We sell painted country-style furniture to people who keep linen and household papers in one small room. We want a secretary chest: a chest of drawers whose top front hides a writing desk.

1. Volume: 120 a year.
2. Shut, it shows four full-width drawer fronts of similar height. With drawers open it must still pass as traditional joinery.
3. At most 1200 mm wide, 550 mm deep and 1150 mm high. At most 75 kg empty, and two people can lift it by its top.
4. Three linen drawers, each at least 800 x 330 x 175 mm inside and carrying 150 N. They open at least 280 mm, and a 200 N pull must not bring one out by accident.
5. A loaded linen drawer, and anything else that slides, moves with 60 N at most.
6. A writing surface at least 800 mm wide and 240 mm deep, with no step over 1 mm. It reaches at least 230 mm beyond the drawer fronts and their fittings, for the sitter's knees.
7. The surface carries 200 N anywhere along its front edge, corners included. Let go half open, it must not drop.
8. Behind it, at least ten small drawers for 20 N each, five of them taking A5 sheets flat. Also a cupboard of at least 130 x 160 x 250 mm, whose door opens 80 degrees.
9. All four fronts and the cupboard lock.
10. The top carries 500 N.
11. On a level floor it stands free with the writing edge loaded and one loaded linen drawer open. Homes with children need a way to secure it further.
12. Rooms range from 35 to 60% relative humidity over the year. Nothing may jam or split.

The maker is a joinery with saws, planers, a CNC router, presses, wood lathes and a spray room. It can buy in turned, cast, bent, cut, moulded and machined parts, upholstery, glass and stock fittings.

---

**What the brief comes down to**

1. *The writing edge governs strength.* 200 N on a corner, 196 mm in front of the hinge, is 200 x 0.196 = 39 N m, and one hinge may have to take it all.
2. *Humidity governs the joints.* From 35 to 60% humidity, pine gains about 4% moisture and moves about 0.27% across the grain for each per cent. A 218 mm drawer side then grows 218 x 4 x 0.0027 = 2.4 mm.

**Getting the desk out over the knees**

3. *The desk is a box that slides out 100 mm; its front then falls level.* The free edge stands 276 mm in front of the drawer fronts, or 259 mm beyond their pulls. The alternative is a fall hinged in a fixed case. At the 1150 mm height limit, four similar fronts each gain 30 mm, so the fall reaches 226 mm. Less its own 20 mm thickness and the 17 mm pulls, 189 mm is left, which is too little.
4. *The box stays 80% inside the case.* It is 395 mm deep, and 315 mm remains behind the front. A load on the edge tips it over the front rail and lifts its back against beech kickers with at most about 200 x 0.27 / 0.31 = 175 N. The back is 6 mm plywood, which hardly swells, so it runs 1 mm under the kickers. The pine sides keep 4 mm.
5. *The floor is 22 mm thick and the fall 20 mm.* The open fall therefore clears the rail by 2 mm when the desk is pushed in.

**Holding up the fall without stays**

6. *Stop hinges at the ends carry the load.* Stays on the inner faces of the desk sides would stand in the way of the outer small drawers, which pass 0.75 mm from those faces. Each hinge has a cast steel angle strap in the fall and an 8 mm S355 cheek in the desk side. The strap's heel stops under a pad 12 to 21 mm behind the pin. At a mean lever of 16.5 mm the pad takes 39 / 0.0165 = 2.4 kN. Two 2 mm prongs over 9 mm give 36 mm², so it sees about 66 MPa.
7. *The same hinges brake the fall.* Disc springs clamp the strap's tongue against a bronze washer with about 1200 N. At a friction of 0.15 and mean radii of 4.8 and 3.5 mm, that gives 1200 x 0.15 x 8.3 = 1.5 N m a hinge. Two give 3 N m against about 2.4 N m of weight. The nuts adjust it.
8. *Two sprung hooks hold the fall shut,* so a pull on its handles draws out the whole box. The thumb buttons lie behind the fall and can be reached only with the desk out. The spring gives 7.5 N at first and 10.8 N pressed. With arms of 28 and 22 mm, a button needs 9.6 to 13.7 N plus friction.

**A case that moves with the seasons**

9. *Top and sides are joined pine boards that swell in the same direction, front to back.* The front rails are glued to the posts and the back rails to the sides. The beech runners are glued only at the front and have 5 mm of room at the back.
10. *The top and bottom rails have tenons or tongues closed in by lips of the posts and sides,* and pegs at the front. They are there so that the chest can be lifted by its top. With a person at each end, its 65 kg hang mostly on the four outer screws, about 160 N each.
11. *The back is 4 mm plywood, glued to both sides and screwed to all five back rails,* which holds the case square.

**Linen drawers on wood**

12. *The drawers run on waxed wooden runners.* Side-mounted steel slides would run more easily, but they would show. Each 12 mm drawer side bears over its full thickness, and guides leave 1 mm a side. Inside, a drawer measures 904 x 376 x 198 mm.
13. *Stops at both ends.* Blocks on the front rails, or the bottom rail itself, meet the front as it closes, so the lock bolts stay in line with their mortises. After 320 mm the drawer's back meets two blocks under the rail above, overlapping them by 12.5 mm. A 200 N pull puts 50 N of shear on each of four screws. Unscrewing the blocks releases the drawer.

**The gallery**

14. *Twelve small drawers flank a cupboard 158 mm wide and 186 mm high.* Six are 222.5 x 271 mm inside, which takes A5. Walls of 10 mm and shelves of 6 mm sit in housings 3 mm deep.

**How 120 a year shapes the pieces**

- Pine boards, fronts and rails: routed. Inside corners suit a 6 mm cutter, and the top's edge uses plain coves and rounds.
- Plywood bottoms, shelves and backs: sawn or routed from stock thicknesses.
- Beech runners and stops: strip, sawn, routed and drilled. One stop block serves the desk and the long drawers.
- Hinge straps: investment cast, then drilled and milled at the laps. Cheeks and catches: cut from plate.
- Brass posts, knobs and buttons, and bronze hinge pins: turned. Bails: bent from 5 mm rod. Rosettes and escutcheons: cast.
- Bought: locks, key, screws, nuts, plain steel pins, washers, disc springs, pegs and wall straps.
- Paint is masked off glue faces and running faces.

**Order of assembly**

1. Glue the posts to the sides. Fit the back rails, the bottom one with its feet on, and the front frames into one side, close with the other, and peg.
2. Screw on the top and front feet, then fit the back and wall straps.
3. Build the desk box round its walls and hung door. Its sides already carry the catches and hinges. Add the shelves and back, then screw the fall to its straps.
4. Slide the desk in and screw on its stops.
5. Glue up the long drawers with their fittings. Slide each half in and screw its stops under the rail above.
6. Fit the fall's pulls, plug their nuts, and slide in the small drawers.

**Check against the brief**

The slides, rollers and catch called for in 5, the interlock in 11 and the lower cupboard door in 12 aren't yet in the model below, and hold up its release.

1. Volume: routing, small-lot casting and stock fittings suit 120 a year, but the hours per chest have still to be worked out against the joinery's capacity.
2. Four fronts: met. Three are 217 mm high and the bottom one 235 mm. Traditional look with drawers open: to be judged on a first piece, since the runners are wood but the drawer bottoms are plywood and the corners have lock joints, not dovetails.
3. Size: met, 1088 x 485 x 1030 mm. Mass: estimated at 65.0 kg, to be weighed. Lifting by the top: to be tested.
4. Linen drawers: size and 320 mm travel met. Load and the 200 N pull to be tested.
5. Sliding force: missed in part. Waxed, the desk with its small drawers empty and a loaded linen drawer need an estimated 50 N each. With 20 N in every small drawer, the desk needs over 100 N. A small drawer itself weighs under 30 N loaded, so it stays below 60 N until it is nearly out. Past about 190 mm the loaded linen drawer tips and binds, and may need 170 N at 275 mm and 300 N at its stops. Dry wood needs about 80 N, so the wax must be renewed. Concealed ball-bearing slides must go under the linen drawers, which have 198 - 175 = 23 mm of height to spare, and 2 and 3 be judged with them in. The desk's floor lies on its runners and leaves no height for slides, so the desk must run on rollers let into the front rail and the floor, with a spring catch to hold it out for writing. The front rollers have to stand about 55 mm behind the rail's edge, so 200 N on the writing edge lifts the desk's back with 200 x 0.33 / 0.25 = 264 N instead of 175 N. That and the pull on the full desk are to be tested. Still to be worked out are the slides' seats, with drawer bottoms and stops to suit, and the rollers' size, tracks and catch.
6. Writing surface: size and reach met, 888 mm wide between the desk sides and 276 mm deep (259 mm up to the small drawers' knobs), with 259 mm of reach. No step is designed, but the tolerances of hinges and fall have still to be added up against the 1 mm, and the seam measured. The hinge knuckles stand 7 mm up outside that width.
7. 200 N on the edge, and staying where it is left: to be tested.
8. Gallery: sizes met, with twelve drawers, 287 mm of depth behind the cupboard door, and a door that opens 97 degrees. The 20 N load is to be tested. The small drawers have no outward stop.
9. Locks: met, five on one key.
10. Top: 500 N in the middle gives about 3 MPa in the board alone; to be tested.
11. Tipping: the front feet reach 32 mm in front of the case, still under the top. The edge load and a loaded drawer make about 61 N m, so the 638 N chest needs its centre of gravity 96 mm behind the front of the feet. With feet 30 mm shorter it would be 71 N m and 112 mm, and the estimate is that the chest would have this with little to spare. The longer feet add 30 x (638 + 350) / 638 = 46 mm to what is spare; to be tested. With several loaded drawers out, or a child on one, it relies on the two wall straps. An interlock must let out only one linen drawer at a time, and has to be worked out together with the slides.
12. Humidity: 4 mm of headroom covers 2.4 mm of swelling. Between the rails the sides move about 354 x 4 x 0.0027 = 3.8 mm, so the runners, kickers and dust board have 5 mm of room at the back. With 3 mm they would jam in a case glued up at the damp end of the range. The cupboard's walls, with their grain front to back, can likewise shrink 186 x 4 x 0.0027 = 2.0 mm in height. The door has only 1.7 mm above it and could bind, so it must be made lower. To be tested over a year.

Two more points are open. Three deep drawers put the writing surface at 790 mm, high for an ordinary chair. The open fall's bails also hang in the way of the top linen drawer, so that drawer is used with the fall shut. The buyer has yet to be asked about both. If the height doesn't suit, the linen drawers must be shallower, but they have only 23 mm above the brief's 175 mm, and the slides need height from that too. If the bails don't suit, the fall needs flush pulls.

design.py (build123d, millimetres) builds the pieces and their assembly, and ends with product, the parts list, where each made piece names the folder of its shop programs. Its other words: bodies: what moves as one, the first standing still; joins: how the copies of a body hold; joints: a tree, each at 0 in the pose drawn; stops: copies that meet at the end of a range; followers: pushed along until they touch; springs: their two ends; order: each copy with the way it comes from, and how far; show: about six seconds of the product at work; pushed: stays until it is moved on; carries: the load of its use; yearly: how many are made in a year; spec: the ratings, loads, sizes and flows of such a product. Part 1 of 2:

FILE: design.py
"""Secretary chest: three long drawers, and a pull-out desk with a fall, twelve small drawers and a cupboard."""
from math import atan2, cos, degrees, radians, sin, tan

from build123d import *


# Joinery. Pine panels over 200 wide are joined from narrow boards.
FIT = 0.2  # a housing is so much wider than its board
CORNER = 3.5  # inside corners, a little over the 6 mm cutter
BOARD, PLY, THIN_PLY, EDGE = 20, 6, 4, 1.5
PILOT = {2: 1.3, 3: 2, 3.5: 2.3, 4: 2.6}  # wood screw: pilot drill
SCREW_L, TINY_SCREW_L = 16, 10  # of the fittings

# Case: y = 0 is its front, and x is measured from the middle
OPENING, HALF, DEPTH = 465, 510, 445
FOOT, PITCH, RAIL, SIDE = 30, 240, 18, 18
LEVELS = [FOOT + RAIL / 2 + i * PITCH for i in range(5)]  # middles of the five frames
CASE_H, INSIDE = 4 * PITCH + RAIL, HALF - SIDE
POST_R, POST_D, POST_EDGE, SIDE_FRONT = 40, 60, 4, 45
HOUSING, TENON, TENON_FRONT = 7, 22, BOARD
PEG, PEG_L, PEG_X, PEGS_Y = 6, 40, 10, (30, 48)
RAIL_D, BACK_RAIL_D, LAP, LAP_ROOM = 85, 50, 12, 5  # between the rails the sides can shrink by 3.8
BACK_Y, BACK_REBATE, BACK_SCREWS_X, BACK_SCREW_L = 431, 8, (-330, 0, 330), 20
ANCHOR, ANCHOR_EYE, ANCHOR_X, ANCHOR_SCREW_L = (200, 16, 1.5), 3, 440, 40  # wall straps
RUNNER_W, GUIDE, STOP, STOP_X = 54, (24, 12), (60, 15, 8), 290
RUNNER_X = INSIDE + HOUSING - RUNNER_W / 2
RUNNER_L = BACK_Y - BACK_RAIL_D - RAIL_D + 2 * LAP - LAP_ROOM
BEAD, BEAD_R, BEAD_LAP, BEAD_CORNER = 12, 8, 12, 9
TOP, OVERHANG, OVERHANG_FRONT, TOP_CORNER = 22, 34, 40, 64
LIP, LIP_R, LIP_UNDER, MOULD, COVE, ARRIS = 11, 6, 3, 23, 8, 2
FRONT_FOOT, BACK_FOOT, FOOT_PROUD = (144, 118), (90, 100), 2
FOOT_REACH = 32  # the front feet stand out under the top, against tipping
TOP_SCREWS_X, SCREW_ROWS = (-400, 0, 400), (48, 408)
FRONT_FOOT_X, BACK_FOOT_X = (390, 440), (436, 476)  # screws

# Long drawers: y = 0 is the outer face, z = 0 the runner
GAP, DRAWER_D, WALL = 1, 415, 12
HEADROOM = 4  # a pine front or side swells 2.4 from winter to summer
FACE, FRONT_TOP = OPENING - GAP, PITCH - RAIL - HEADROOM
JOINT_LIP, TONGUE, DADO = 5, 8, 6
END_TO_DADO = BOARD - TONGUE - JOINT_LIP
GROOVE_Z, GROOVE = 14, 5
BACK_HEADROOM = 3.5  # the back runs closer under the runners above, so that the open drawer droops little
DRAWER_TRAVEL = 320  # then the back meets two stops under the rail above; they are unscrewed to take the drawer out

# Fittings
PULL_X, PULL_Z, PULL_SPAN, PULL_TILT = 296, 112, 80, 20
HUB_D, HUB_H, COLLAR_D, EYE_D, EYE_Z, EYE_TOP, EYE_HOLE = 14, 4, 8, 12, 12, 17, 5.4
STUD, STUD_L, STUD_THREAD = 4, 15, 10
NUT_D, NUT_SINK, PLUG_D, PLUG_T = 13, 11, 16, 4
BAIL_D, BAIL_END, BAIL_STRAIGHT, BAIL_BEND, BAIL_ANGLE, BAIL_LEG = 5, 47, 14, 8, 75, 10
BAIL_BOW = (BAIL_END - BAIL_STRAIGHT - BAIL_LEG * cos(radians(BAIL_ANGLE))) / sin(radians(BAIL_ANGLE)) - BAIL_BEND
LEAVES = [(0, 26, 4.5), (48, 17, 4), (98, 18, 4.5), (142, 17, 4)]  # angle, length and half width of the rosette's leaves
ESCUTCHEON, PETALS, KEYHOLE, EAR_X = (14, 21, 2), 12, (7, 18), 17
KNOB_D, KNOB_RIM, KNOB_RIM_Z, KNOB_SLOPE, KNOB_BASE = 14, 3, 13, 55, (9.5, 1.2)
KNOB_THREAD, KNOB_BORE, KNOB_HOLE = 9, 13, 3.4
# Locks: plate width, body width, edge to key pin, key pin to the body's end, depth
DRAWER_LOCK, DOOR_LOCK, FALL_LOCK = (64, 30, 115, 14, 9), (40, 26, 20, 13, 8), (150, 28, 30, 13, 10)
KEY_Z = FRONT_TOP - DRAWER_LOCK[2]  # the keyhole follows the lock, whose lip is flush with the top edge
LOCK_PLATE, BOLT, THROW, DOOR_THROW, BIT, TALON, KEY_TURN = 2, (12, 4), 8, 6, 8, 4.5, 30
BIT_SWEEP = (BIT**2 + 1 - TALON**2) ** 0.5 + 0.02
FOREND_W, FOREND_SCREW, LOCK_SCREW = 12, 65, 24

# Desk: y = 0 and z = 0 lie on the fall's pivot, at the front edge of the floor
TRAVEL, FLOOR, COVER = 100, 22, 9  # the floor is thicker than the fall, so the open fall clears the rail
DESK_D, DESK_IN = DRAWER_D - BOARD, FACE - BOARD
GALLERY, GALLERY_END = 80, DESK_D - 14
ROW, PARTITION, REBATE, SHALLOW, SHOULDER = 58, 10, 9, 3, 12
DESK_BACK_GROOVE, DESK_BACK_SINK, END_PLAY = (GALLERY_END, GALLERY_END + PLY + FIT), 6, 0.5
HOUSED_FROM = GALLERY + 4  # the round ends of the housings lie behind the shoulders
GALLERY_H = 3 * ROW + 2 * PLY
DESK_H = FRONT_TOP - FLOOR
SHELVES = [i * (ROW + PLY) - PLY / 2 for i in (1, 2)]
CUPBOARD, NARROW = 79, 105
WALL_X = CUPBOARD + PARTITION / 2
PARTITION_X = WALL_X + PARTITION + NARROW
WIDE = DESK_IN - PARTITION_X - PARTITION / 2
DESK_STOP, DESK_STOP_X, DESK_STOP_SCREW = (60, 30, 16), 380, 15
DESK_STOP_Y = RAIL_D + TRAVEL - BOARD + DESK_STOP[1] / 2
DRAWER_STOP_Y = DRAWER_D - END_TO_DADO - WALL - DRAWER_TRAVEL - DESK_STOP[1] / 2  # the same block stops the long drawers
CHANNEL_W, CHANNEL_Y, CHANNEL_DEPTH = STOP[0] + 16, 38, STOP[2] + GAP  # under the floor, for the stop blocks

# Fall: its heel swings up under the lip of the floor and of each hinge cheek
HEEL, FLOOR_LIP, SEAM, HEEL_ROOM = FLOOR - GAP, 9, 0.5, 26
PLATE, KNUCKLE = 8, 7  # the arms of the hinges are as thick as their knuckles
KNUCKLE_ROOM = KNUCKLE + GAP
FORK, FORK_DEPTH, FORK_PLAY, PAD = 4, 12, 0.25, 12
PRONG = (PLATE - FORK) / 2
# The pin's head draws the tongue against a bronze washer. Two nested disc springs, each pressed 0.2, give it 1200 N: the two hinges
# brake the fall with 3 N m against the 2.4 N m of its weight, so it stays where the hand leaves it
WASHER_D, WASHER_T, DISC_D, DISC_T, DISC_FREE, DISC_PRESSED = 13, 0.5, 12.5, 0.7, 1, 0.2
OUTER_LAP, INNER_LAP = PRONG + FORK_PLAY, PRONG + WASHER_T
PIVOT, PIVOT_HEAD, PIVOT_L, PIVOT_THREAD, PIVOT_PLAY, PIVOT_SLOT = 6, 8, 14, 5.8, 0.05, (1.2, 0.8)
STRAP_ROOT, STRAP_L, STRAP_LET, STRAP_SCREWS, STRAP_SCREW_L = 14, 105, 16, (20, 94), 40
FLANGE_W, FLANGE_T, FLANGE_L, FLANGE_SCREW_X, FLANGE_SCREWS = 35, 3, 112, FACE - 27, (11, 30)  # under the open fall
CHEEK_ANGLE, CHEEK_W, CHEEK_OFF = 38, 28, 6
CHEEK_SCREWS, CHEEK_SINK = (26, 78, 130), 1  # M4, through the desk side from within
SLOT, SLOT_Z, SLOT_DEPTH = (9, 15), 168, 15.5

# Catches: each hook is the end of a sprung lever in the desk side. The hands take the fall by its corners,
# and the thumbs press two buttons, which lie sunk so that the small drawers pass
CATCH_T, CATCH_PLATE, CATCH_POCKET, CATCH_SWING = 5, 3, 9, 4.5
CATCH_X = DESK_IN + (CATCH_PLATE + CATCH_POCKET) / 2
HOOK_Z, SHANK, BARB, NOSE, BAR, BAR_Z = 171, 4, 2.5, 14, 10, 161
KEEPER, KEEPER_L, KEEPER_Y, KEEPER_PLAY = 3, 30, 5.5, 0.8  # a pin across each slot
CATCH_PIVOT, CATCH_PIN, CATCH_PIN_L, BOSS = (50, HOOK_Z + 2), 4, 16, 6.5
SPRING_Y, SPRING_Z, SPRING_L, SPRING_D, SPRING_WIRE, SPRING_FREE, SPRING_COILS = 22, 135, 18, 5, 0.6, 23, 10
BUTTON_Y, BUTTON_D, BUTTON_H, BUTTON_R, BUTTON_SHANK, BUTTON_SHANK_L = 28, 11, 3, 2, 3, 4
THUMB_Y, THUMB_Z, THUMB_DEPTH, THUMB_R = (15, 41), (157, 188), 14, 6
PLATE_Y, PLATE_Z, CATCH_SCREWS = (0.5, 75), (128, 192), [(40, 136), (68, 180)]

# Cupboard door; it swings on two pins
DOOR_T, DOOR_R, DOOR_PIN, DOOR_PIN_IN, DOOR_LIFT, DOOR_OPEN, DOOR_KEY_Z = 14, 6, 4, 7, 0.8, 78, 102
DOOR_X, DOOR_Y, DOOR_H = CUPBOARD - GAP - DOOR_T / 2, GALLERY + DOOR_T / 2, GALLERY_H - 2.5
DOOR_EDGE = -DOOR_X - CUPBOARD + 2 * GAP  # the door swells towards its free edge
DOOR_PIN_L, DOOR_PIN_HOLE = 40, 34

SMALL_GAP, SMALL_H, SMALL_FRONT, SMALL_BACK, SMALL_WALL = 0.75, ROW - 1.5, 18, 12, 8
SMALL_REBATE, SMALL_GROOVE, SMALL_GROOVE_Z = 8, 4, 5
SMALL_D = GALLERY_END - GALLERY
OUT = {"Wide": [210, 220, 136, 152, 70, 98], "Narrow": [204, 216, 130, 148, 54, 96]}
BAYS = {"Wide": (DESK_IN - WIDE / 2, WIDE), "Narrow": (PARTITION_X - (PARTITION + NARROW) / 2, NARROW)}

TO_FRONT, TO_BACK, TO_RIGHT, TO_LEFT, DOWN = Rot(90, 0, 0), Rot(-90, 0, 0), Rot(0, 90, 0), Rot(0, -90, 0), Rot(180, 0, 0)
FLIP, HANDS = Rot(0, 180, 0), (-1, 1)
SUB = Mode.SUBTRACT


# Features
def span(width, middle=0):
    return middle - width / 2, middle + width / 2


def block(x, y, z, mode=Mode.ADD):
    """A box between three pairs of coordinates."""
    with Locations((min(x), min(y), min(z))):
        Box(*(abs(b - a) for a, b in (x, y, z)), align=Align.MIN, mode=mode)


def recess(axis, x, y, z, corner=CORNER):
    """A routed recess: the cutter stands along the axis and leaves round corners."""
    with BuildPart(mode=Mode.PRIVATE) as room:
        block(x, y, z)
        fillet(room.edges().filter_by(axis), corner)
    add(room.part, mode=SUB)


def holes(places, d, depth=None):
    with Locations(*places):
        Hole(d / 2, depth)


def countersinks(places, screw, deeper=0):
    with Locations(*places):
        CounterSinkHole((screw + 0.5) / 2, screw + 0.1 + deeper, counter_sink_angle=90)


def leaf(length, half):
    """A blunt-ended leaf in relief, along x from the origin."""
    with BuildPart(mode=Mode.PRIVATE) as body:
        with BuildSketch():
            with BuildLine():
                arc = ThreePointArc((0, 1.5), (length / 2, half), (length, 1.5))
                Polyline(arc @ 1, (length, 0), (0, 0), arc @ 0)
            make_face()
        revolve(axis=Axis.X, revolution_arc=180)
    return body.part


# Case. Sides and posts are alike end for end, so one piece serves both hands.
FRAMES = [z - LEVELS[2] for z in LEVELS]
PEGS = [Pos(PEG_X, y, CASE_H / 2) for y in PEGS_Y]
POST_PEGS = PEGS + [Pos(PEG_X, y, -CASE_H / 2) * DOWN for y in PEGS_Y]
BACK_HOLES, ANCHOR_HOLES = ([Pos(x, 0, 0) * TO_BACK for x in row] for row in (BACK_SCREWS_X, (-ANCHOR_X, ANCHOR_X)))
DRAWER_STOPS = [Pos(s * DESK_STOP_X, DRAWER_STOP_Y, -RAIL / 2 - DESK_STOP[2]) * DOWN for s in HANDS]
DRAWER_STOP_HOLES = [at * Pos(s * DESK_STOP_SCREW, 0) for at in DRAWER_STOPS for s in HANDS]


def housing_span(z):
    """The top and the bottom housing are half as high, and closed by a lip: the chest can be carried by its top."""
    low, high = span(RAIL + FIT, z)
    return low + RAIL / 2 * (z == FRAMES[0]), high - RAIL / 2 * (z == FRAMES[-1])


def make_side():
    with BuildPart() as side:
        block((0, SIDE), (SIDE_FRONT, DEPTH), span(CASE_H))
        for z in FRAMES:
            block((0, HOUSING), (0, BACK_Y), housing_span(z), SUB)
        block((0, BACK_REBATE), (BACK_Y, DEPTH), span(CASE_H), SUB)
    return side.part


def make_post():
    with BuildPart() as post:
        block((0, HALF - OPENING), (0, POST_D), span(CASE_H))
        front = post.edges().filter_by(Axis.Z).group_by(Axis.Y)[0].sort_by(Axis.X)
        fillet(front[-1], POST_R)
        fillet(post.edges().filter_by(Axis.Z).sort_by_distance((0, 0, 0))[0], POST_EDGE)
        block((INSIDE - OPENING, HALF), (SIDE_FRONT, POST_D), span(CASE_H), SUB)
        for z in FRAMES:
            recess(Axis.X, (0, TENON), (TENON_FRONT - 2 * CORNER, 2 * POST_D), housing_span(z))
        holes(POST_PEGS, PEG + 0.1, PEG_L + 1)
    return post.part


def front_rail(front, rebate_up=1):
    """Tenoned into the posts, and rebated at the back for the runners."""
    block(span(2 * (OPENING + TENON)), (front, RAIL_D), span(RAIL))
    block(span(2 * HALF), (RAIL_D - LAP, RAIL_D), (0, rebate_up * RAIL), SUB)


def pegged_tenons(lip):
    """Barefaced tenons, which leave room on that side for the lips of the posts."""
    for s in HANDS:
        recess(Axis.Z, (s * OPENING, s * HALF), (-RAIL, POST_D + 2 * CORNER), (0, lip * RAIL), 6.5)
        holes([Pos(s * (OPENING + PEG_X), y) for y in PEGS_Y], PEG + 0.1)


def bolt_mortise(y):
    recess(Axis.Z, span(BOLT[0] + 3 * CORNER), span(BOLT[1] + 4, y), (-RAIL / 2, THROW - RAIL / 2))


def make_bottom_rail():  # its edge stops the bottom drawer
    with BuildPart() as rail:
        front_rail(TENON_FRONT)
        pegged_tenons(-1)
        countersinks([Pos(s * x, SCREW_ROWS[0], RAIL / 2) for s in HANDS for x in FRONT_FOOT_X], 4)
    return rail.part


def make_drawer_rail():
    with BuildPart() as rail:
        block(span(2 * (OPENING + BEAD_LAP)), (-BEAD, 0), span(RAIL))
        fillet(rail.edges().filter_by(Axis.Z).group_by(Axis.Y)[0], BEAD_CORNER)
        fillet([e for e in rail.edges() if abs(e.center().Z) > BEAD_R and e.center().Y < -0.5], BEAD_R)
        front_rail(0)
        for s in HANDS:
            recess(Axis.Z, (s * OPENING, s * HALF), (0, TENON_FRONT), span(RAIL))
        bolt_mortise(BOARD - LOCK_PLATE - BOLT[1] / 2)
        holes(DRAWER_STOP_HOLES, PILOT[3.5], DESK_STOP[2] + RAIL - 3)
    return rail.part


def make_top_rail():
    with BuildPart() as rail:
        front_rail(0, -1)
        for s in HANDS:
            recess(Axis.Z, (s * OPENING, s * HALF), (-RAIL, TENON_FRONT), span(RAIL))
        pegged_tenons(1)
        bolt_mortise(BOARD / 2)
        countersinks([Pos(x, SCREW_ROWS[0], -RAIL / 2) * DOWN for x in TOP_SCREWS_X], 4)
    return rail.part


def make_back_rail():
    with BuildPart() as rail:
        block(span(2 * (INSIDE + HOUSING)), (-BACK_RAIL_D, 0), span(RAIL))
        block(span(2 * HALF), (-BACK_RAIL_D, LAP - BACK_RAIL_D), (0, RAIL), SUB)
        holes(BACK_HOLES, PILOT[3], BACK_SCREW_L - THIN_PLY + 1)
    return rail.part


def tongued_back_rail():
    add(make_back_rail())
    for s in HANDS:
        block((s * INSIDE, s * HALF), (-BACK_RAIL_D, 0), (-RAIL, 0), SUB)


def make_bottom_back_rail():
    with BuildPart() as rail:
        tongued_back_rail()
        countersinks([Pos(s * x, SCREW_ROWS[1] - BACK_Y, RAIL / 2) for s in HANDS for x in BACK_FOOT_X], 4)
    return rail.part


def make_top_back_rail():
    with BuildPart() as rail:
        tongued_back_rail()
        holes(ANCHOR_HOLES, PILOT[4], ANCHOR_SCREW_L - THIN_PLY)
        countersinks([Pos(x, SCREW_ROWS[1] - BACK_Y, RAIL / 2) for x in TOP_SCREWS_X], 4)
    return rail.part


def make_runner():  # glued to the front rail, and dry in the side and the back rail so that the side can shrink
    with BuildPart() as runner:
        block(span(RUNNER_W), (0, RUNNER_L), span(RAIL))
        for y in (0, RUNNER_L - LAP):
            block(span(RUNNER_W), (y, y + LAP), (-RAIL, 0), SUB)
    return runner.part


def make_kicker():  # a runner with a tongue, for the top and the bottom frame
    with BuildPart() as kicker:
        add(Pos(0, -RUNNER_L / 2) * make_runner())
        block((RUNNER_W / 2 - HOUSING, RUNNER_W), span(RUNNER_L), (-RAIL, 0), SUB)
    return kicker.part


def board(x, y, z):
    """A plain sawn board: centred on x, from y = 0, standing on z = 0."""
    with BuildPart() as piece:
        Box(x, y, z, align=(Align.CENTER, Align.MIN, Align.MIN))
    return piece.part


def make_guide():
    return board(GUIDE[0], RUNNER_L - LAP, GUIDE[1])


def make_stop_block():  # on the front rails, beside the bolts' mortises, so that the locks work however the sides shrink
    return board(*STOP)


def make_dust_board():
    return board(2 * RUNNER_X - RUNNER_W, RUNNER_L, THIN_PLY)


def make_back():  # laid into the rebates from behind and screwed to every rail, which squares the case
    with BuildPart() as back:
        block(span(2 * (INSIDE + BACK_REBATE - GAP)), (-THIN_PLY, 0), span(CASE_H - 2 * GAP))
        countersinks([Pos(0, 0, z) * at for z in FRAMES for at in BACK_HOLES], 3)
        holes([Pos(0, 0, FRAMES[-1]) * at for at in ANCHOR_HOLES], 4.5)
    return back.part


def make_top():
    half = HALF + OVERHANG
    with BuildPart() as top:
        block(span(2 * half), (-OVERHANG_FRONT, DEPTH), (0, TOP))
        fillet(top.edges().filter_by(Axis.Z).group_by(Axis.Y)[0], TOP_CORNER)
        rim = Wire([e for e in top.edges().group_by(Axis.Z)[0] if e.center().Y < DEPTH - 1])
        with BuildSketch(Plane.XZ.offset(-DEPTH)) as waste:
            with Locations((half - MOULD - ARRIS, 0)):
                Rectangle(2 * MOULD, TOP, align=Align.MIN)
            with BuildSketch(mode=SUB) as moulding:
                Polygon((0, 0), (half, 0), (half, LIP), (half - MOULD, LIP), (half - MOULD, TOP), (0, TOP), align=None)
                for x, z, r in ((half, 0, LIP_UNDER), (half, LIP, LIP_R), (half - MOULD, LIP, COVE), (half - MOULD, TOP, ARRIS)):
                    fillet(moulding.vertices().sort_by_distance((x, z))[0], r)
        sweep(path=rim, mode=SUB)
        holes([Pos(x, y) * DOWN for x in TOP_SCREWS_X for y in SCREW_ROWS], PILOT[4], TOP - 4)
    return top.part


def make_front_foot():
    with BuildPart() as foot:
        block((FOOT_PROUD - FRONT_FOOT[0], FOOT_PROUD), (-FOOT_REACH, FRONT_FOOT[1] - FOOT_REACH), span(FOOT))
        fillet(foot.edges().filter_by(Axis.Z).sort_by_distance((0, 0, 0))[0], POST_R + FOOT_PROUD)
        fillet(foot.edges().filter_by(Axis.Z, reverse=True), EDGE)
        holes([Pos(x - HALF, SCREW_ROWS[0]) for x in FRONT_FOOT_X], PILOT[4])
    return foot.part


def make_back_foot():
    with BuildPart() as foot:
        block((FOOT_PROUD - BACK_FOOT[0], FOOT_PROUD), (-BACK_FOOT[1], 0), span(FOOT))
        holes([Pos(x - HALF, SCREW_ROWS[1] - DEPTH) for x in BACK_FOOT_X], PILOT[4])
    return foot.part


# Locks: the origin is the key pin on the inner face, z points out of the wood and the bolt shoots along y
def lock_outline(width, reach, tail, corner=CORNER):
    with BuildSketch(mode=Mode.PRIVATE) as outline:
        with Locations((0, -tail)):
            Rectangle(width, reach + tail, align=(Align.CENTER, Align.MIN))
        fillet(outline.vertices().group_by(Axis.Y)[0], corner)
    return outline.sketch


def lock_solid(lock, play=0):
    """A half-mortise lock's outside or, with play, its recess."""
    plate, body, reach, tail, depth = lock
    with BuildPart(mode=Mode.PRIVATE) as solid:
        extrude(lock_outline(plate + 2 * play, reach, tail + 7 + play), LOCK_PLATE, dir=(0, 0, -1))
        extrude(lock_outline(body + 2 * play, reach, tail + play), depth, dir=(0, 0, -1))
    return solid.part

def lock_works(reach):
    """Room for the bolt and the key's bit, and the keyhole."""
    z = (-LOCK_PLATE - BOLT[1] - 0.2, -LOCK_PLATE)
    block((-1, BIT + 3.1), (-BIT - 2, reach - 2), z, SUB)
    block(span(BOLT[0] + 0.2), (BIT + 1, reach), z, SUB)
    block(span(2.6), (-BIT - 0.5, 0), (-BOARD, -LOCK_PLATE), SUB)
    with Locations((0, 0, -LOCK_PLATE)):
        Cylinder(2.6, BOARD, align=(Align.CENTER, Align.CENTER, Align.MAX), mode=SUB)


def lock_bolt(lock, throw=THROW):
    reach, z = lock[2], span(BOLT[1], -LOCK_PLATE - BOLT[1] / 2 - 0.1)
    with BuildPart() as bolt:
        block(span(BOLT[0]), (BIT + 1, reach), z)
        block((TALON, BIT + 3), (-BIT - 2, reach - 2 - throw), z)
        block((0, BIT + 0.5), (-BIT_SWEEP, BIT_SWEEP - throw + 0.05), z, SUB)  # the talon, which the bit drives
    return bolt.part


DRAWER_LOCK_AT = Pos(0, BOARD, KEY_Z) * TO_BACK * Rot(0, 0, 180)

FALL_LOCK_AT = Pos(0, BOARD / 2 + LOCK_PLATE + BOLT[1] / 2, DESK_H - FALL_LOCK[2]) * TO_BACK * Rot(0, 0, 180)
DOOR_LOCK_AT = Pos(DOOR_EDGE + DOOR_LOCK[2], DOOR_T / 2, DOOR_KEY_Z) * TO_BACK * Rot(0, 0, 90)
LOCK_SCREWS = [Pos(s * LOCK_SCREW, DRAWER_LOCK[2] / 2) for s in HANDS]
DOOR_LOCK_SCREWS = [Pos(s * 17, t * 14) for s in HANDS for t in HANDS]
FOREND_SCREWS = [Pos(s * FOREND_SCREW, BOARD / 2, DESK_H) for s in HANDS]


def make_drawer_lock():
    with BuildPart() as lock:
        add(lock_solid(DRAWER_LOCK))
        lock_works(DRAWER_LOCK[2])
        countersinks(LOCK_SCREWS, 3)
    return lock.part


def make_door_lock():
    with BuildPart() as lock:
        add(lock_solid(DOOR_LOCK))
        lock_works(DOOR_LOCK[2])
        countersinks(DOOR_LOCK_SCREWS, 2)
    return lock.part


def mortise_lock_solid(play=0):
    """The fall's mortise lock or, with play, its recess; in the fall's coordinates."""
    forend, body, reach, tail, thick = FALL_LOCK
    with BuildPart(mode=Mode.PRIVATE) as solid:
        for length, width, depth in ((forend, FOREND_W, LOCK_PLATE), (body, thick, reach + tail)):
            with BuildSketch(Plane.XY.offset(DESK_H)), Locations((0, BOARD / 2)):
                SlotOverall(length + 2 * play, width + 2 * play)
            extrude(amount=-depth)
    return solid.part


def make_fall_lock():
    with BuildPart() as lock:
        add(FALL_LOCK_AT.inverse() * mortise_lock_solid())
        lock_works(FALL_LOCK[2])
        countersinks([FALL_LOCK_AT.inverse() * at for at in FOREND_SCREWS], 3)
    return lock.part


def make_key():  # long enough for the drawer locks; left a little turned in the cupboard door as its handle
    with BuildPart() as key:
        with Locations((0, 0, -LOCK_PLATE - 0.1)):
            Cylinder(2.5, BOARD + 4, align=(Align.CENTER, Align.CENTER, Align.MAX))
        block(span(2), (-BIT, 0), span(BOLT[1], -LOCK_PLATE - BOLT[1] / 2 - 0.1))
        with Locations(Pos(0, 0, -BOARD - 12.5) * TO_RIGHT):
            Torus(7, 1.8)
    return key.part


# Brass fittings: z points out of the drawer front
ESCUTCHEON_SCREWS = [Pos(s * EAR_X, 0, ESCUTCHEON[2]) for s in HANDS]


def pulls(z):
    """The left and the right pull of a front: their inner ends stand higher."""
    return [Pos(s * PULL_X, 0, z) * TO_FRONT * Rot(0, 0, -s * PULL_TILT) for s in HANDS]


def pull_ends(z):
    return [pull * Rot(0, 0, a) * Pos(PULL_SPAN / 2, 0) for pull in pulls(z) for a in (0, 180)]


def fitting_holes(pull_z, key_z, keyhole_depth):
    with Locations(*[at * Pos(0, 0, -BOARD) * DOWN for at in pull_ends(pull_z)]):
        CounterBoreHole((STUD + 0.5) / 2, NUT_D / 2, NUT_SINK, BOARD)
    with BuildSketch(Plane.XZ, mode=Mode.PRIVATE) as keyhole, Locations((0, key_z - 3)):
        SlotOverall(KEYHOLE[1], KEYHOLE[0], rotation=90)
    extrude(keyhole.sketch, -keyhole_depth, mode=SUB)
    holes([Pos(s * EAR_X, 0, key_z) * TO_FRONT for s in HANDS], PILOT[2], TINY_SCREW_L - 1)


def make_rosette():
    with BuildPart() as rosette:
        Cylinder(HUB_D / 2, HUB_H, align=(Align.CENTER, Align.CENTER, Align.MIN))
        for angle, length, half in LEAVES:
            with Locations(*[Rot(0, 0, a) * Pos(3, 0) for a in {angle, -angle}]):
                add(leaf(length, half))
        with Locations((0, 0, HUB_H)):
            Cylinder(HUB_D / 2 - 1, HUB_H, align=(Align.CENTER, Align.CENTER, Align.MIN), mode=SUB)
        Hole((STUD + 0.5) / 2)
    return rosette.part


def make_pull_post():
    with BuildPart() as post:
        with Locations((0, 0, EYE_Z)):
            Sphere(EYE_D / 2)
        with Locations((0, 0, HUB_H)):
            Cylinder(COLLAR_D / 2, EYE_Z - HUB_H, align=(Align.CENTER, Align.CENTER, Align.MIN))
            Cylinder(STUD / 2, HUB_H + STUD_L, align=(Align.CENTER, Align.CENTER, Align.MAX))
        split(bisect_by=Plane.XY.offset(EYE_TOP), keep=Keep.BOTTOM)
        chamfer(post.edges().sort_by(Axis.Z)[0], 0.5)
        holes([Pos(0, 0, EYE_Z) * TO_RIGHT], EYE_HOLE)
    return post.part


def make_bail():  # its ends turn in the eyes of two posts
    with BuildPart() as bail:
        with BuildLine() as path:
            run = Line((-BAIL_END, 0), (BAIL_STRAIGHT - BAIL_END, 0))
            for radius, turn, straight in ((BAIL_BEND, -1, BAIL_LEG), (BAIL_BOW, 2, BAIL_LEG), (BAIL_BEND, -1, BAIL_STRAIGHT)):
                bend = JernArc(run @ 1, run % 1, radius, turn * BAIL_ANGLE)
                run = Line(bend @ 1, bend @ 1 + (bend % 1) * straight)
        with BuildSketch(Plane.YZ.offset(-BAIL_END)):
            Circle(BAIL_D / 2)
        sweep(path=path.line)
    return bail.part


def make_escutcheon():
    wide, high, thick = ESCUTCHEON
    with BuildPart() as plate:
        with BuildSketch():
            Ellipse(wide, high)
            with Locations((-EAR_X, 0), (EAR_X, 0)):
                Circle(4.5)
        extrude(amount=thick)
        for angle in range(0, 360, 360 // PETALS):
            if angle % 180:
                with Locations(Pos((wide - 6) * cos(radians(angle)), (high - 6) * sin(radians(angle))) * Rot(0, 0, angle)):
                    add(leaf(13, 3.5))
        with BuildSketch():
            Circle(3)
            Rectangle(3, BIT + 1, align=(Align.CENTER, Align.MAX))
        extrude(amount=thick, mode=SUB)
        countersinks(ESCUTCHEON_SCREWS, 2)
    return plate.part


def knob_outline():
    """Base, waist, rim and crown, with x the radius and y the height."""
    centre, (base, collar) = KNOB_D / 2 - KNOB_RIM, KNOB_BASE
    with BuildLine(mode=Mode.PRIVATE) as outline:
        rim = CenterArc((centre, KNOB_RIM_Z), KNOB_RIM, -KNOB_SLOPE, 2 * KNOB_SLOPE)
        Line((base / 2, 0), (base / 2, collar))
        TangentArc(rim @ 0, (base / 2, collar), tangent=-(rim % 0))
        JernArc(rim @ 1, rim % 1, KNOB_RIM + centre / cos(radians(KNOB_SLOPE)), 90 - KNOB_SLOPE)
    return outline.edges().sort_by(Axis.Y)


def make_knob():
    edges = knob_outline()
    with BuildPart() as knob:
        with BuildSketch(Plane.XZ):
            with BuildLine():
                add(edges)
                Polyline(edges[-1] @ 1, (0, 0), edges[0] @ 0)
            make_face()
        revolve()
        holes([Pos()], 3, KNOB_THREAD)  # M3
        holes([Pos()], 2.5, KNOB_BORE)
    return knob.part


# Long drawers
BOTTOM_GROOVE = span(PLY + FIT, GROOVE_Z + PLY / 2)
DRAWER_IN = FACE - WALL


def drawer_front(bottom):
    with BuildPart() as front:
        block(span(2 * FACE), (0, BOARD), (bottom, FRONT_TOP))
        fillet(front.edges().group_by(Axis.Y)[0], EDGE)
        for s in HANDS:
            block((s * DRAWER_IN, s * FACE), (JOINT_LIP, BOARD - TONGUE), (bottom, FRONT_TOP), SUB)
            block((s * (DRAWER_IN + DADO), s * FACE), (JOINT_LIP, BOARD), (bottom, FRONT_TOP), SUB)
        block(span(2 * FACE), (BOARD - GROOVE, BOARD), BOTTOM_GROOVE, SUB)
        add(DRAWER_LOCK_AT * lock_solid(DRAWER_LOCK, FIT), mode=SUB)
        holes([DRAWER_LOCK_AT * at for at in LOCK_SCREWS], PILOT[3], SCREW_L)
        fitting_holes(PULL_Z, KEY_Z, BOARD)
    return front.part


def make_drawer_front():
    return drawer_front(GAP)


def make_bottom_drawer_front():  # laps the bottom rail
    return drawer_front(GAP - RAIL)


def make_drawer_side():
    length = DRAWER_D - JOINT_LIP
    with BuildPart() as side:
        block((0, WALL), span(length), (0, FRONT_TOP))
        for s in HANDS:
            block((0, DADO), span(TONGUE + FIT, s * (length / 2 - END_TO_DADO - TONGUE / 2)), (0, FRONT_TOP), SUB)
        block((0, GROOVE), span(length), BOTTOM_GROOVE, SUB)
    return side.part


def make_drawer_back():  # it passes over the stop blocks, and its top meets the drawer stops
    z = (STOP[2] + GAP, PITCH - RAIL - BACK_HEADROOM)
    with BuildPart() as back:
        block(span(2 * DRAWER_IN), (-WALL, 0), z)
        block(span(2 * (DRAWER_IN + DADO)), (-TONGUE, 0), z)
        block(span(2 * FACE), (-WALL, GROOVE - WALL), BOTTOM_GROOVE, SUB)
    return back.part


def make_drawer_bottom():
    return board(2 * (DRAWER_IN + GROOVE) - 1, DRAWER_D - END_TO_DADO - WALL - BOARD + 2 * GROOVE - 1, PLY)


# Desk. Handed pieces are drawn for the right side.
CHEEK_AXIS = Rot(0, 0, CHEEK_ANGLE) * Pos(0, -CHEEK_OFF)
CHEEK_HOLES = [Plane.YZ.offset(DESK_IN).location * CHEEK_AXIS * Pos(u, 0) * DOWN for u in CHEEK_SCREWS]
STRAP_HOLES = [Pos(FACE, BOARD / 2, z) * TO_RIGHT for z in STRAP_SCREWS]
FLANGE_HOLES = [Pos(FLANGE_SCREW_X, 0, z) * TO_FRONT for z in FLANGE_SCREWS]
CATCH_HOLES = [Pos(DESK_IN, y, z) * TO_LEFT for y, z in CATCH_SCREWS]
DESK_STOP_HOLES = [Pos(s * DESK_STOP_X + t * DESK_STOP_SCREW, DESK_STOP_Y, -FLOOR - DESK_STOP[2]) * DOWN for s in HANDS for t in HANDS]
KEEPER_AT = Pos(FACE, BOARD - KEEPER_Y, HOOK_Z + KEEPER / 2 + 0.1) * TO_LEFT
PIVOT_AT, PIVOT_INSIDE, STRAP_EYE = Pos(FACE, 0, 0) * TO_RIGHT, Pos(FACE - PLATE, 0, 0) * TO_LEFT, Pos(FACE, BOARD, 0) * TO_RIGHT
PLUGS = [at * Pos(0, 0, -BOARD) * DOWN for at in pull_ends(PULL_Z - FLOOR)]
DOOR_PIN_HOLES = [DOWN, Pos(0, 0, DOOR_H)]
CATCH_PIN_AT, BUTTON_AT = Pos(DESK_IN, *CATCH_PIVOT) * TO_RIGHT, Pos(0, BUTTON_Y, BAR_Z)


def both(places):
    """Places on the right hand, with their mirror images on the left before them."""
    planes = [Plane(at) for at in places]
    return [Plane((-p.origin.X, p.origin.Y, p.origin.Z), z_dir=(-p.z_dir.X, p.z_dir.Y, p.z_dir.Z)).location for p in planes] + places


def cheek_arm(play=0):
    with BuildSketch(mode=Mode.PRIVATE) as arm:
        with Locations(CHEEK_AXIS * Pos(CHEEK_SCREWS[-1] / 2 - HEEL, 0)):
            SlotCenterToCenter(CHEEK_SCREWS[-1] + 2 * HEEL, CHEEK_W + 2 * play)
    return Plane.YZ.offset(FACE) * arm.sketch


def make_right_desk_side():
    inner, end = DESK_IN + REBATE, 2 * DESK_D
    with BuildPart() as side:
        with BuildSketch(Plane.YZ.offset(DESK_IN)):  # eased towards the hinge, so that the fall shuts at the top
            Polygon((SEAM, -FLOOR), (DESK_D, -FLOOR), (DESK_D, DESK_H), (0, DESK_H), align=None)
        extrude(amount=BOARD)
        recess(Axis.X, (DESK_IN, FACE), (-HEEL, HEEL_ROOM), (-2 * FLOOR, SEAM - FLOOR_LIP))
        recess(Axis.X, (DESK_IN, FACE), (-HEEL, KNUCKLE_ROOM), (-FLOOR, KNUCKLE_ROOM))
        block((DESK_IN, inner), (0, DESK_D), (-FLOOR, 0), SUB)
        block((DESK_IN, inner), DESK_BACK_GROOVE, (0, DESK_H), SUB)
        recess(Axis.X, (DESK_IN, inner), (HOUSED_FROM, end), (GALLERY_H, 2 * DESK_H))
        for z in SHELVES:
            recess(Axis.X, (DESK_IN, DESK_IN + SHALLOW), (HOUSED_FROM, end), span(PLY + FIT, z), PLY / 2)
        extrude(cheek_arm(FIT), -PLATE, mode=SUB)
        countersinks(CHEEK_HOLES, 4, CHEEK_SINK)
        pocket = (DESK_IN, DESK_IN + CATCH_POCKET)
        drop = CATCH_PIVOT[0] * tan(radians(CATCH_SWING)) + 0.02
        recess(Axis.X, (DESK_IN, DESK_IN + CATCH_PLATE), (-BOARD, PLATE_Y[1] + FIT), (PLATE_Z[0] - FIT, PLATE_Z[1] + FIT))
        recess(Axis.X, pocket, (8, CATCH_PIVOT[0] + 8), (BAR_Z - BAR - 5, THUMB_Z[1]))
        recess(Axis.X, (DESK_IN, DESK_IN + THUMB_DEPTH), THUMB_Y, THUMB_Z, THUMB_R)
        recess(Axis.X, pocket, span(SPRING_D + 2 * CORNER, SPRING_Y), (SPRING_Z, HOOK_Z))
        block(pocket, (0, SPRING_Y), (HOOK_Z - SHANK - drop, HOOK_Z), SUB)  # its roof and floor stop the catch
        holes(CATCH_HOLES, PILOT[3], SCREW_L)
        holes([CATCH_PIN_AT], CATCH_PIN + 0.1, CATCH_PIN_L)
    return side.part


def make_left_desk_side():
    return mirror(make_right_desk_side(), Plane.YZ)


def partition_housings(z):
    for x in (-PARTITION_X, -WALL_X, WALL_X, PARTITION_X):
        recess(Axis.Z, span(PARTITION + FIT, x), (HOUSED_FROM, 2 * DESK_D), z)


def make_desk_floor():
    with BuildPart() as floor:
        block(span(2 * (DESK_IN + REBATE)), (0, DESK_D), (-FLOOR, 0))
        block(span(2 * FACE), (0, HEEL + GAP), (-FLOOR, -FLOOR_LIP), SUB)
        for s in HANDS:
            recess(Axis.Z, (s * DESK_IN, s * HALF), (-HEEL, KNUCKLE_ROOM), (-FLOOR, 0), 6.5)
            recess(Axis.Z, span(CHANNEL_W, s * STOP_X), (CHANNEL_Y, 2 * DESK_D), (-FLOOR, CHANNEL_DEPTH - FLOOR), 6.5)
        block(span(2 * FACE), DESK_BACK_GROOVE, (-DESK_BACK_SINK, 0), SUB)
        partition_housings((-SHALLOW, 0))
        holes([Pos(DOOR_X, DOOR_Y)], DOOR_PIN + 0.2, DOOR_PIN_IN)
        holes(DESK_STOP_HOLES, PILOT[3.5], DESK_STOP[2] + FLOOR - 3)
    return floor.part


def make_desk_cover():
    with BuildPart() as cover:
        block(span(2 * (DESK_IN + REBATE)), (GALLERY, GALLERY_END), (0, COVER))
        for s in HANDS:
            recess(Axis.Z, (s * DESK_IN, s * HALF), (0, GALLERY + SHOULDER), (0, COVER))
        partition_housings((0, SHALLOW))
        holes([Pos(DOOR_X, DOOR_Y)], DOOR_PIN + 0.2)
    return cover.part


def make_desk_back():  # plywood, dry in the sides: it doesn't swell, so it runs close under the kickers and keeps the desk from tipping
    return board(2 * (DESK_IN + REBATE) - END_PLAY, PLY, DESK_BACK_SINK + DESK_H + HEADROOM - GAP)


def make_desk_stop():
    with BuildPart() as stop:
        Box(*DESK_STOP, align=(Align.CENTER, Align.CENTER, Align.MAX))
        countersinks([Pos(s * DESK_STOP_SCREW, 0) for s in HANDS], 3.5)
    return stop.part


def partition(*faces):
    """Housed top and bottom behind a shoulder, with shelf housings in the given faces."""
    with BuildPart(mode=Mode.PRIVATE) as wall:
        block(span(PARTITION), (0, SMALL_D), (-SHALLOW, GALLERY_H + SHALLOW))
        for z in ((-ROW, 0), (GALLERY_H, GALLERY_H + ROW)):
            recess(Axis.X, span(PARTITION), (-SHOULDER, SHOULDER), z)
        for s in faces:
            for z in SHELVES:
                block(span(2 * SHALLOW, s * PARTITION / 2), (0, SMALL_D), span(PLY + FIT, z), SUB)
    return wall.part


def make_partition():
    return partition(-1, 1)


def make_hinge_wall():
    return partition(1)


def make_lock_wall():
    with BuildPart() as wall:
        add(partition(-1))
        y = DOOR_T - LOCK_PLATE - BOLT[1] / 2
        recess(Axis.X, (PARTITION / 2 - DOOR_THROW, PARTITION), span(BOLT[1] + 4, y), span(BOLT[0] + 3 * CORNER, DOOR_LIFT + DOOR_KEY_Z))
    return wall.part


def make_wide_shelf():
    with BuildPart() as shelf:
        block(span(WIDE + 2 * SHALLOW - END_PLAY), (0, SMALL_D), span(PLY))
        recess(Axis.Z, (WIDE / 2, WIDE), (-SHOULDER, SHOULDER), span(PLY))
    return shelf.part


def make_narrow_shelf():
    return board(NARROW + 2 * SHALLOW - END_PLAY, SMALL_D, PLY)


def make_door():
    with BuildPart() as door:
        block((DOOR_EDGE, DOOR_T / 2), span(DOOR_T), (0, DOOR_H))
        fillet(door.edges().filter_by(Axis.Z).group_by(Axis.X)[-1], DOOR_R)
        add(DOOR_LOCK_AT * lock_solid(DOOR_LOCK, FIT), mode=SUB)
        holes([DOOR_LOCK_AT * at for at in DOOR_LOCK_SCREWS], PILOT[2], TINY_SCREW_L + 0.5)
        with BuildSketch(Plane(DOOR_LOCK_AT * Pos(0, -3))):
            SlotOverall(KEYHOLE[1], KEYHOLE[0], rotation=90)
        extrude(amount=-DOOR_T, mode=SUB)
        holes(DOOR_PIN_HOLES, DOOR_PIN + 0.1, DOOR_PIN_HOLE)
    return door.part


def in_flange_corner(point):
    """Where a strap's arm meets its flange, seen from the front."""
    return FACE - PLATE - 0.5 < abs(point.X) < FACE - 0.5 and 0.5 - HEEL < point.Z < STRAP_L + 0.5


def make_fall():
    """Drawn shut, like a drawer front; z = 0 is the pivot."""
    with BuildPart() as fall:
        block(span(2 * FACE), (0, BOARD), (-HEEL, DESK_H))
        fillet(fall.edges().filter_by(Axis.X).group_by(Axis.Z)[-1], EDGE)
        block(span(2 * FACE), (BOARD - FLOOR_LIP - SEAM, BOARD), (-HEEL, SEAM), SUB)
        for s in HANDS:
            for width, depth, length in ((FLANGE_W + FIT, FLANGE_T, FLANGE_L), (PLATE, STRAP_LET, STRAP_L), (PLATE, BOARD, STRAP_ROOT)):
                recess(Axis.Y, (s * (FACE - width), s * HALF), (0, depth), (-2 * HEEL, length + FIT))
            recess(Axis.Y, (s * DESK_IN, s * HALF), (BOARD - KNUCKLE_ROOM, BOARD), (-HEEL, KNUCKLE_ROOM))
            recess(Axis.Y, span(SLOT[0], s * CATCH_X), (BOARD - SLOT_DEPTH, BOARD), span(SLOT[1], SLOT_Z))
        fillet([e for e in fall.edges() if in_flange_corner(e.center()) and abs(e.center().Y - FLANGE_T) < 0.01], EDGE)
        holes(both(STRAP_HOLES), PILOT[3.5], STRAP_SCREW_L)
        holes(both(FLANGE_HOLES), PILOT[3.5], SCREW_L + 0.5)
        holes(both([KEEPER_AT]), KEEPER + 0.1, KEEPER_L)
        add(mortise_lock_solid(FIT), mode=SUB)
        holes(FOREND_SCREWS, PILOT[3], SCREW_L)
        fitting_holes(PULL_Z - FLOOR, DESK_H - FALL_LOCK[2], BOARD / 2)
        holes(PLUGS, PLUG_D, PLUG_T)
    return fall.part


def make_plug():  # covers a pull's nut, flush with the writing face
    with BuildPart() as plug:
        Cylinder((PLUG_D - 0.1) / 2, PLUG_T, align=(Align.CENTER, Align.CENTER, Align.MAX))
    return plug.part

# Stop hinges of the fall: a forked cheek in the desk side, and a strap in the fall's edge whose tongue turns in the fork
def cheek_blank():
    with BuildPart() as blank:
        extrude(cheek_arm(), -PLATE)
        with BuildSketch(Plane.YZ.offset(FACE)):
            Polygon((SEAM, 0), (0, -KNUCKLE), (2 * PAD, KNUCKLE - 2 * FLOOR_LIP), (DESK_D, 0), (SEAM, DESK_D), align=None)
        extrude(amount=-PLATE, mode=Mode.INTERSECT)
        with BuildSketch(Plane.YZ.offset(FACE)):
            Circle(KNUCKLE)
        extrude(amount=-PLATE)
    return blank.part

def make_right_cheek():
    with BuildPart() as cheek:
        add(cheek_blank())
        block((0, FACE), (0, DESK_D), (-FLOOR, -FLOOR_LIP), SUB)  # the pad, which stops the heel well away from the pin
        with BuildSketch(Plane.YZ.offset(FACE - PRONG)), Locations(CHEEK_AXIS * Pos(FORK_DEPTH, 0)):
            Rectangle(CHEEK_W, 2 * CHEEK_W, align=(Align.MAX, Align.CENTER))
        extrude(amount=-FORK, mode=SUB)
        holes([PIVOT_AT], PIVOT)
        holes([PIVOT_AT], PIVOT_HEAD, PLATE / 2)
        holes(CHEEK_HOLES, 4)  # M4
    return cheek.part


def make_left_cheek():
    return mirror(make_right_cheek(), Plane.YZ)


def strap_blank():
    """An angle: the open fall lies on the far end of the flange, and screws in side grain hold it down at the near end."""
    web = (BOARD + KNUCKLE * sin(radians(CHEEK_ANGLE)), -KNUCKLE * cos(radians(CHEEK_ANGLE)))
    with BuildPart() as blank:
        for width, height, length in ((PLATE, BOARD, (0, STRAP_ROOT)), (PLATE, STRAP_LET - FIT, (0, STRAP_L)), (FLANGE_W, FLANGE_T, (-HEEL, FLANGE_L))):
            block((FACE - width, FACE), (0, height), length)
            fillet(blank.edges().filter_by(Axis.Y).group_by(Axis.Z)[-1].sort_by(Axis.X)[0], CORNER)
        with BuildSketch(Plane.YZ.offset(FACE)):
            Polygon((0, -HEEL), (BOARD - FLOOR_LIP, -HEEL), web, (BOARD, 0), (0, 0), align=None)
            with Locations((BOARD, 0)):
                Circle(KNUCKLE)
        extrude(amount=-PLATE)
        fillet([e for e in blank.edges() if in_flange_corner(e.center()) and abs(e.center().Y - FLANGE_T) < 0.01], 1)
    return blank.part


def make_right_strap():
    with BuildPart() as strap:
        add(strap_blank())
        for x, lap in ((FACE, OUTER_LAP), (FACE - PLATE, INNER_LAP)):  # the shoulders of the laps meet the cheek's pad
            recess(Axis.X, span(2 * lap, x), (BOARD - FLOOR_LIP, 2 * BOARD), (-2 * HEEL, FLOOR_LIP), KNUCKLE)
        holes([STRAP_EYE], PIVOT)
        countersinks(STRAP_HOLES + FLANGE_HOLES, 3.5)
    return strap.part


def make_left_strap():
    return mirror(make_right_strap(), Plane.YZ)


def make_hinge_pin():  # the head lies in the outer prong and bears on the tongue
    down = (Align.CENTER, Align.CENTER, Align.MAX)
    with BuildPart() as pin:
        Cylinder((PIVOT_HEAD - PIVOT_PLAY) / 2, OUTER_LAP, align=down)
        Cylinder((PIVOT - PIVOT_PLAY) / 2, PIVOT_L, align=down)
        with Locations((0, 0, PIVOT_THREAD - PIVOT_L)):
            Cylinder(PIVOT / 2, PIVOT_THREAD, align=down)  # M6
        chamfer(pin.edges().sort_by(Axis.Z)[0], 0.6)
        Box(PIVOT_HEAD, *PIVOT_SLOT, align=down, mode=SUB)
    return pin.part


def make_catch():
    """The barb's square back holds the keeper; its slope lets the fall shut. The bar dips to give the thumb room."""
    barb, low, (pivot_y, pivot_z) = -KEEPER_Y - KEEPER / 2 - KEEPER_PLAY, HOOK_Z - SHANK, CATCH_PIVOT
    with BuildPart() as catch:
        with BuildSketch(Plane.YZ) as outline:
            Polygon((-NOSE, low), (9, low), (12, BAR_Z - BAR), (pivot_y, BAR_Z - BAR), (pivot_y + 4, pivot_z), (pivot_y - 5, pivot_z), (THUMB_Y[1], BAR_Z),
                    (18, BAR_Z), (THUMB_Y[0], HOOK_Z), (barb, HOOK_Z), (barb, HOOK_Z + BARB), (barb - 1, HOOK_Z + BARB), (-NOSE, low + 3), align=None)
            fillet(outline.vertices().group_by(Axis.X)[0], 1)
            fillet([v for v in outline.vertices() if v.X > 0 and v.Y < pivot_z - 1], 2)
            with Locations(CATCH_PIVOT):
                Circle(BOSS)
                Circle((CATCH_PIN + 0.2) / 2, mode=SUB)
            with Locations((SPRING_Y, SPRING_Z + SPRING_L)):
                Rectangle(SPRING_D + 0.6, BAR, align=(Align.CENTER, Align.MAX), mode=SUB)
        extrude(amount=CATCH_T / 2, both=True)
        holes([BUTTON_AT], BUTTON_SHANK, BUTTON_SHANK_L + 0.5)
    return catch.part


def make_catch_button():
    with BuildPart() as button:
        Cylinder(BUTTON_D / 2, BUTTON_H, align=(Align.CENTER, Align.CENTER, Align.MIN))
        fillet(button.edges().sort_by(Axis.Z)[-1], BUTTON_R)
        Cylinder((BUTTON_SHANK - 0.05) / 2, BUTTON_SHANK_L, align=(Align.CENTER, Align.CENTER, Align.MAX))
    return button.part


def make_catch_spring():
    with BuildPart() as spring:
        Cylinder(SPRING_D / 2, SPRING_L, align=(Align.CENTER, Align.CENTER, Align.MIN))
        Hole(SPRING_D / 2 - SPRING_WIRE)
    return spring.part


def make_right_catch_plate():
    with BuildPart() as plate:
        block((DESK_IN, DESK_IN + CATCH_PLATE), PLATE_Y, PLATE_Z)
        fillet(plate.edges().filter_by(Axis.X), CORNER)
        recess(Axis.X, (DESK_IN, FACE), THUMB_Y, THUMB_Z, THUMB_R)
        holes([CATCH_PIN_AT], CATCH_PIN + 0.2)
        countersinks(CATCH_HOLES, 3)
    return plate.part


def make_left_catch_plate():
    return mirror(make_right_catch_plate(), Plane.YZ)


# Small drawers
SMALL_BOTTOM_GROOVE = span(THIN_PLY + FIT, SMALL_GROOVE_Z + THIN_PLY / 2)


def small_end(bay, thick):
    """A front or a back, rebated for the sides and grooved for the bottom."""
    half = bay / 2 - SMALL_GAP
    with BuildPart(mode=Mode.PRIVATE) as end:
        block(span(2 * half), (0, thick), (0, SMALL_H))
        for s in HANDS:
            block((s * (half - SMALL_WALL), s * half), (thick - SMALL_REBATE, thick), (0, SMALL_H), SUB)
        block(span(bay), (thick - SMALL_GROOVE, thick), SMALL_BOTTOM_GROOVE, SUB)
    return end.part


def small_front(bay):
    with BuildPart() as front:
        add(small_end(bay, SMALL_FRONT))
        fillet(front.edges().group_by(Axis.Y)[0], EDGE)
        holes([Pos(0, 0, SMALL_H / 2) * TO_FRONT], KNOB_HOLE)
    return front.part


def small_bottom(bay):
    return board(bay - 2 * (SMALL_GAP + SMALL_WALL - SMALL_GROOVE) - 1, SMALL_D - SMALL_FRONT - SMALL_BACK + 2 * SMALL_GROOVE - 1, THIN_PLY)


def make_wide_front():
    return small_front(WIDE)


def make_narrow_front():
    return small_front(NARROW)


def make_wide_back():
    return small_end(WIDE, SMALL_BACK)


def make_narrow_back():
    return small_end(NARROW, SMALL_BACK)


def make_wide_bottom():
    return small_bottom(WIDE)


def make_narrow_bottom():
    return small_bottom(NARROW)


def make_small_side():
    length = SMALL_D - SMALL_FRONT - SMALL_BACK + 2 * SMALL_REBATE
    with BuildPart() as side:
        block((0, SMALL_WALL), span(length), (0, SMALL_H))
        block((0, SMALL_GROOVE), span(length), SMALL_BOTTOM_GROOVE, SUB)
    return side.part


# Standard parts
def turned(*outline):
    with BuildPart() as part:
        with BuildSketch(Plane.XZ):
            Polygon(*outline, align=None)
        revolve()
    return part.part


def wood_screw(d, length):
    return turned((0, 0), (0, -length), (0.15, -length), (d / 2, 1.2 * d - length), (d / 2, -d / 2), (d, 0))


def dowel(d, length):
    return turned((0, 0), (d / 2, 0), (d / 2, length), (0, length))


def make_knob_screw():
    return turned((0, -25), (1.5, -25), (1.5, 0), (2.8, 0), (2.8, 1.1), (1.6, 2.4), (0, 2.4))


def make_cheek_screw():
    return turned((0, 0), (0, -16), (2, -16), (2, -2.5), (4.5, 0))


def make_door_washer():
    return turned((2.15, 0), (4.5, 0), (4.5, DOOR_LIFT), (2.15, DOOR_LIFT))


def make_friction_washer():
    return turned((3.1, 0), (WASHER_D / 2, 0), (WASHER_D / 2, WASHER_T), (3.1, WASHER_T))


def make_disc_spring():
    height = DISC_FREE - DISC_PRESSED
    return turned((3.1, height - DISC_T), (DISC_D / 2, 0), (DISC_D / 2, DISC_T), (3.1, height))


def make_hinge_nut():
    with BuildPart() as nut:
        with BuildSketch():
            RegularPolygon(5, 6, major_radius=False)
        extrude(amount=3)
        Hole(PIVOT / 2)
    return nut.part


def make_wall_strap():
    length, width, thick = ANCHOR
    eyes = [Pos(0, y, ANCHOR_EYE) for y in (0, length)]
    with BuildPart() as strap:
        with BuildSketch(), Locations((0, length / 2)):
            SlotCenterToCenter(length, width, rotation=90)
        extrude(amount=thick)
        with Locations(*eyes):
            Cylinder(width / 2, ANCHOR_EYE, align=(Align.CENTER, Align.CENTER, Align.MAX))
        countersinks(eyes, 4)
    return strap.part


def make_pull_nut():
    with BuildPart() as nut:
        with BuildSketch():
            RegularPolygon(3.5, 6, major_radius=False)
        extrude(amount=4.6)
        Cylinder(5, 0.8, align=(Align.CENTER, Align.CENTER, Align.MIN))
        Hole(STUD / 2)
    return nut.part


# Where things stand: left before right, and from the bottom up
def pair(x, y, z, turn=FLIP):
    return [Pos(-x, y, z) * turn, Pos(x, y, z)]


def each(frames, places):
    return [frame * at for frame in frames for at in places]


def copies(piece, places):
    return [at * piece for at in places]


HALF_TURN = Rot(0, 0, 180)
RUNS = [z + RAIL / 2 for z in LEVELS[:4]]
DESK = Pos(0, BOARD - TRAVEL, RUNS[3] + FLOOR)
FALL = DESK * TO_FRONT * Pos(0, -BOARD, 0)
DOOR = DESK * Pos(DOOR_X, DOOR_Y, DOOR_LIFT) * Rot(0, 0, DOOR_OPEN)
LONG = [Pos(0, 0, z) for z in RUNS[:3]]
DRAWER_RAILS = [Pos(0, 0, z) for z in LEVELS[1:4]]
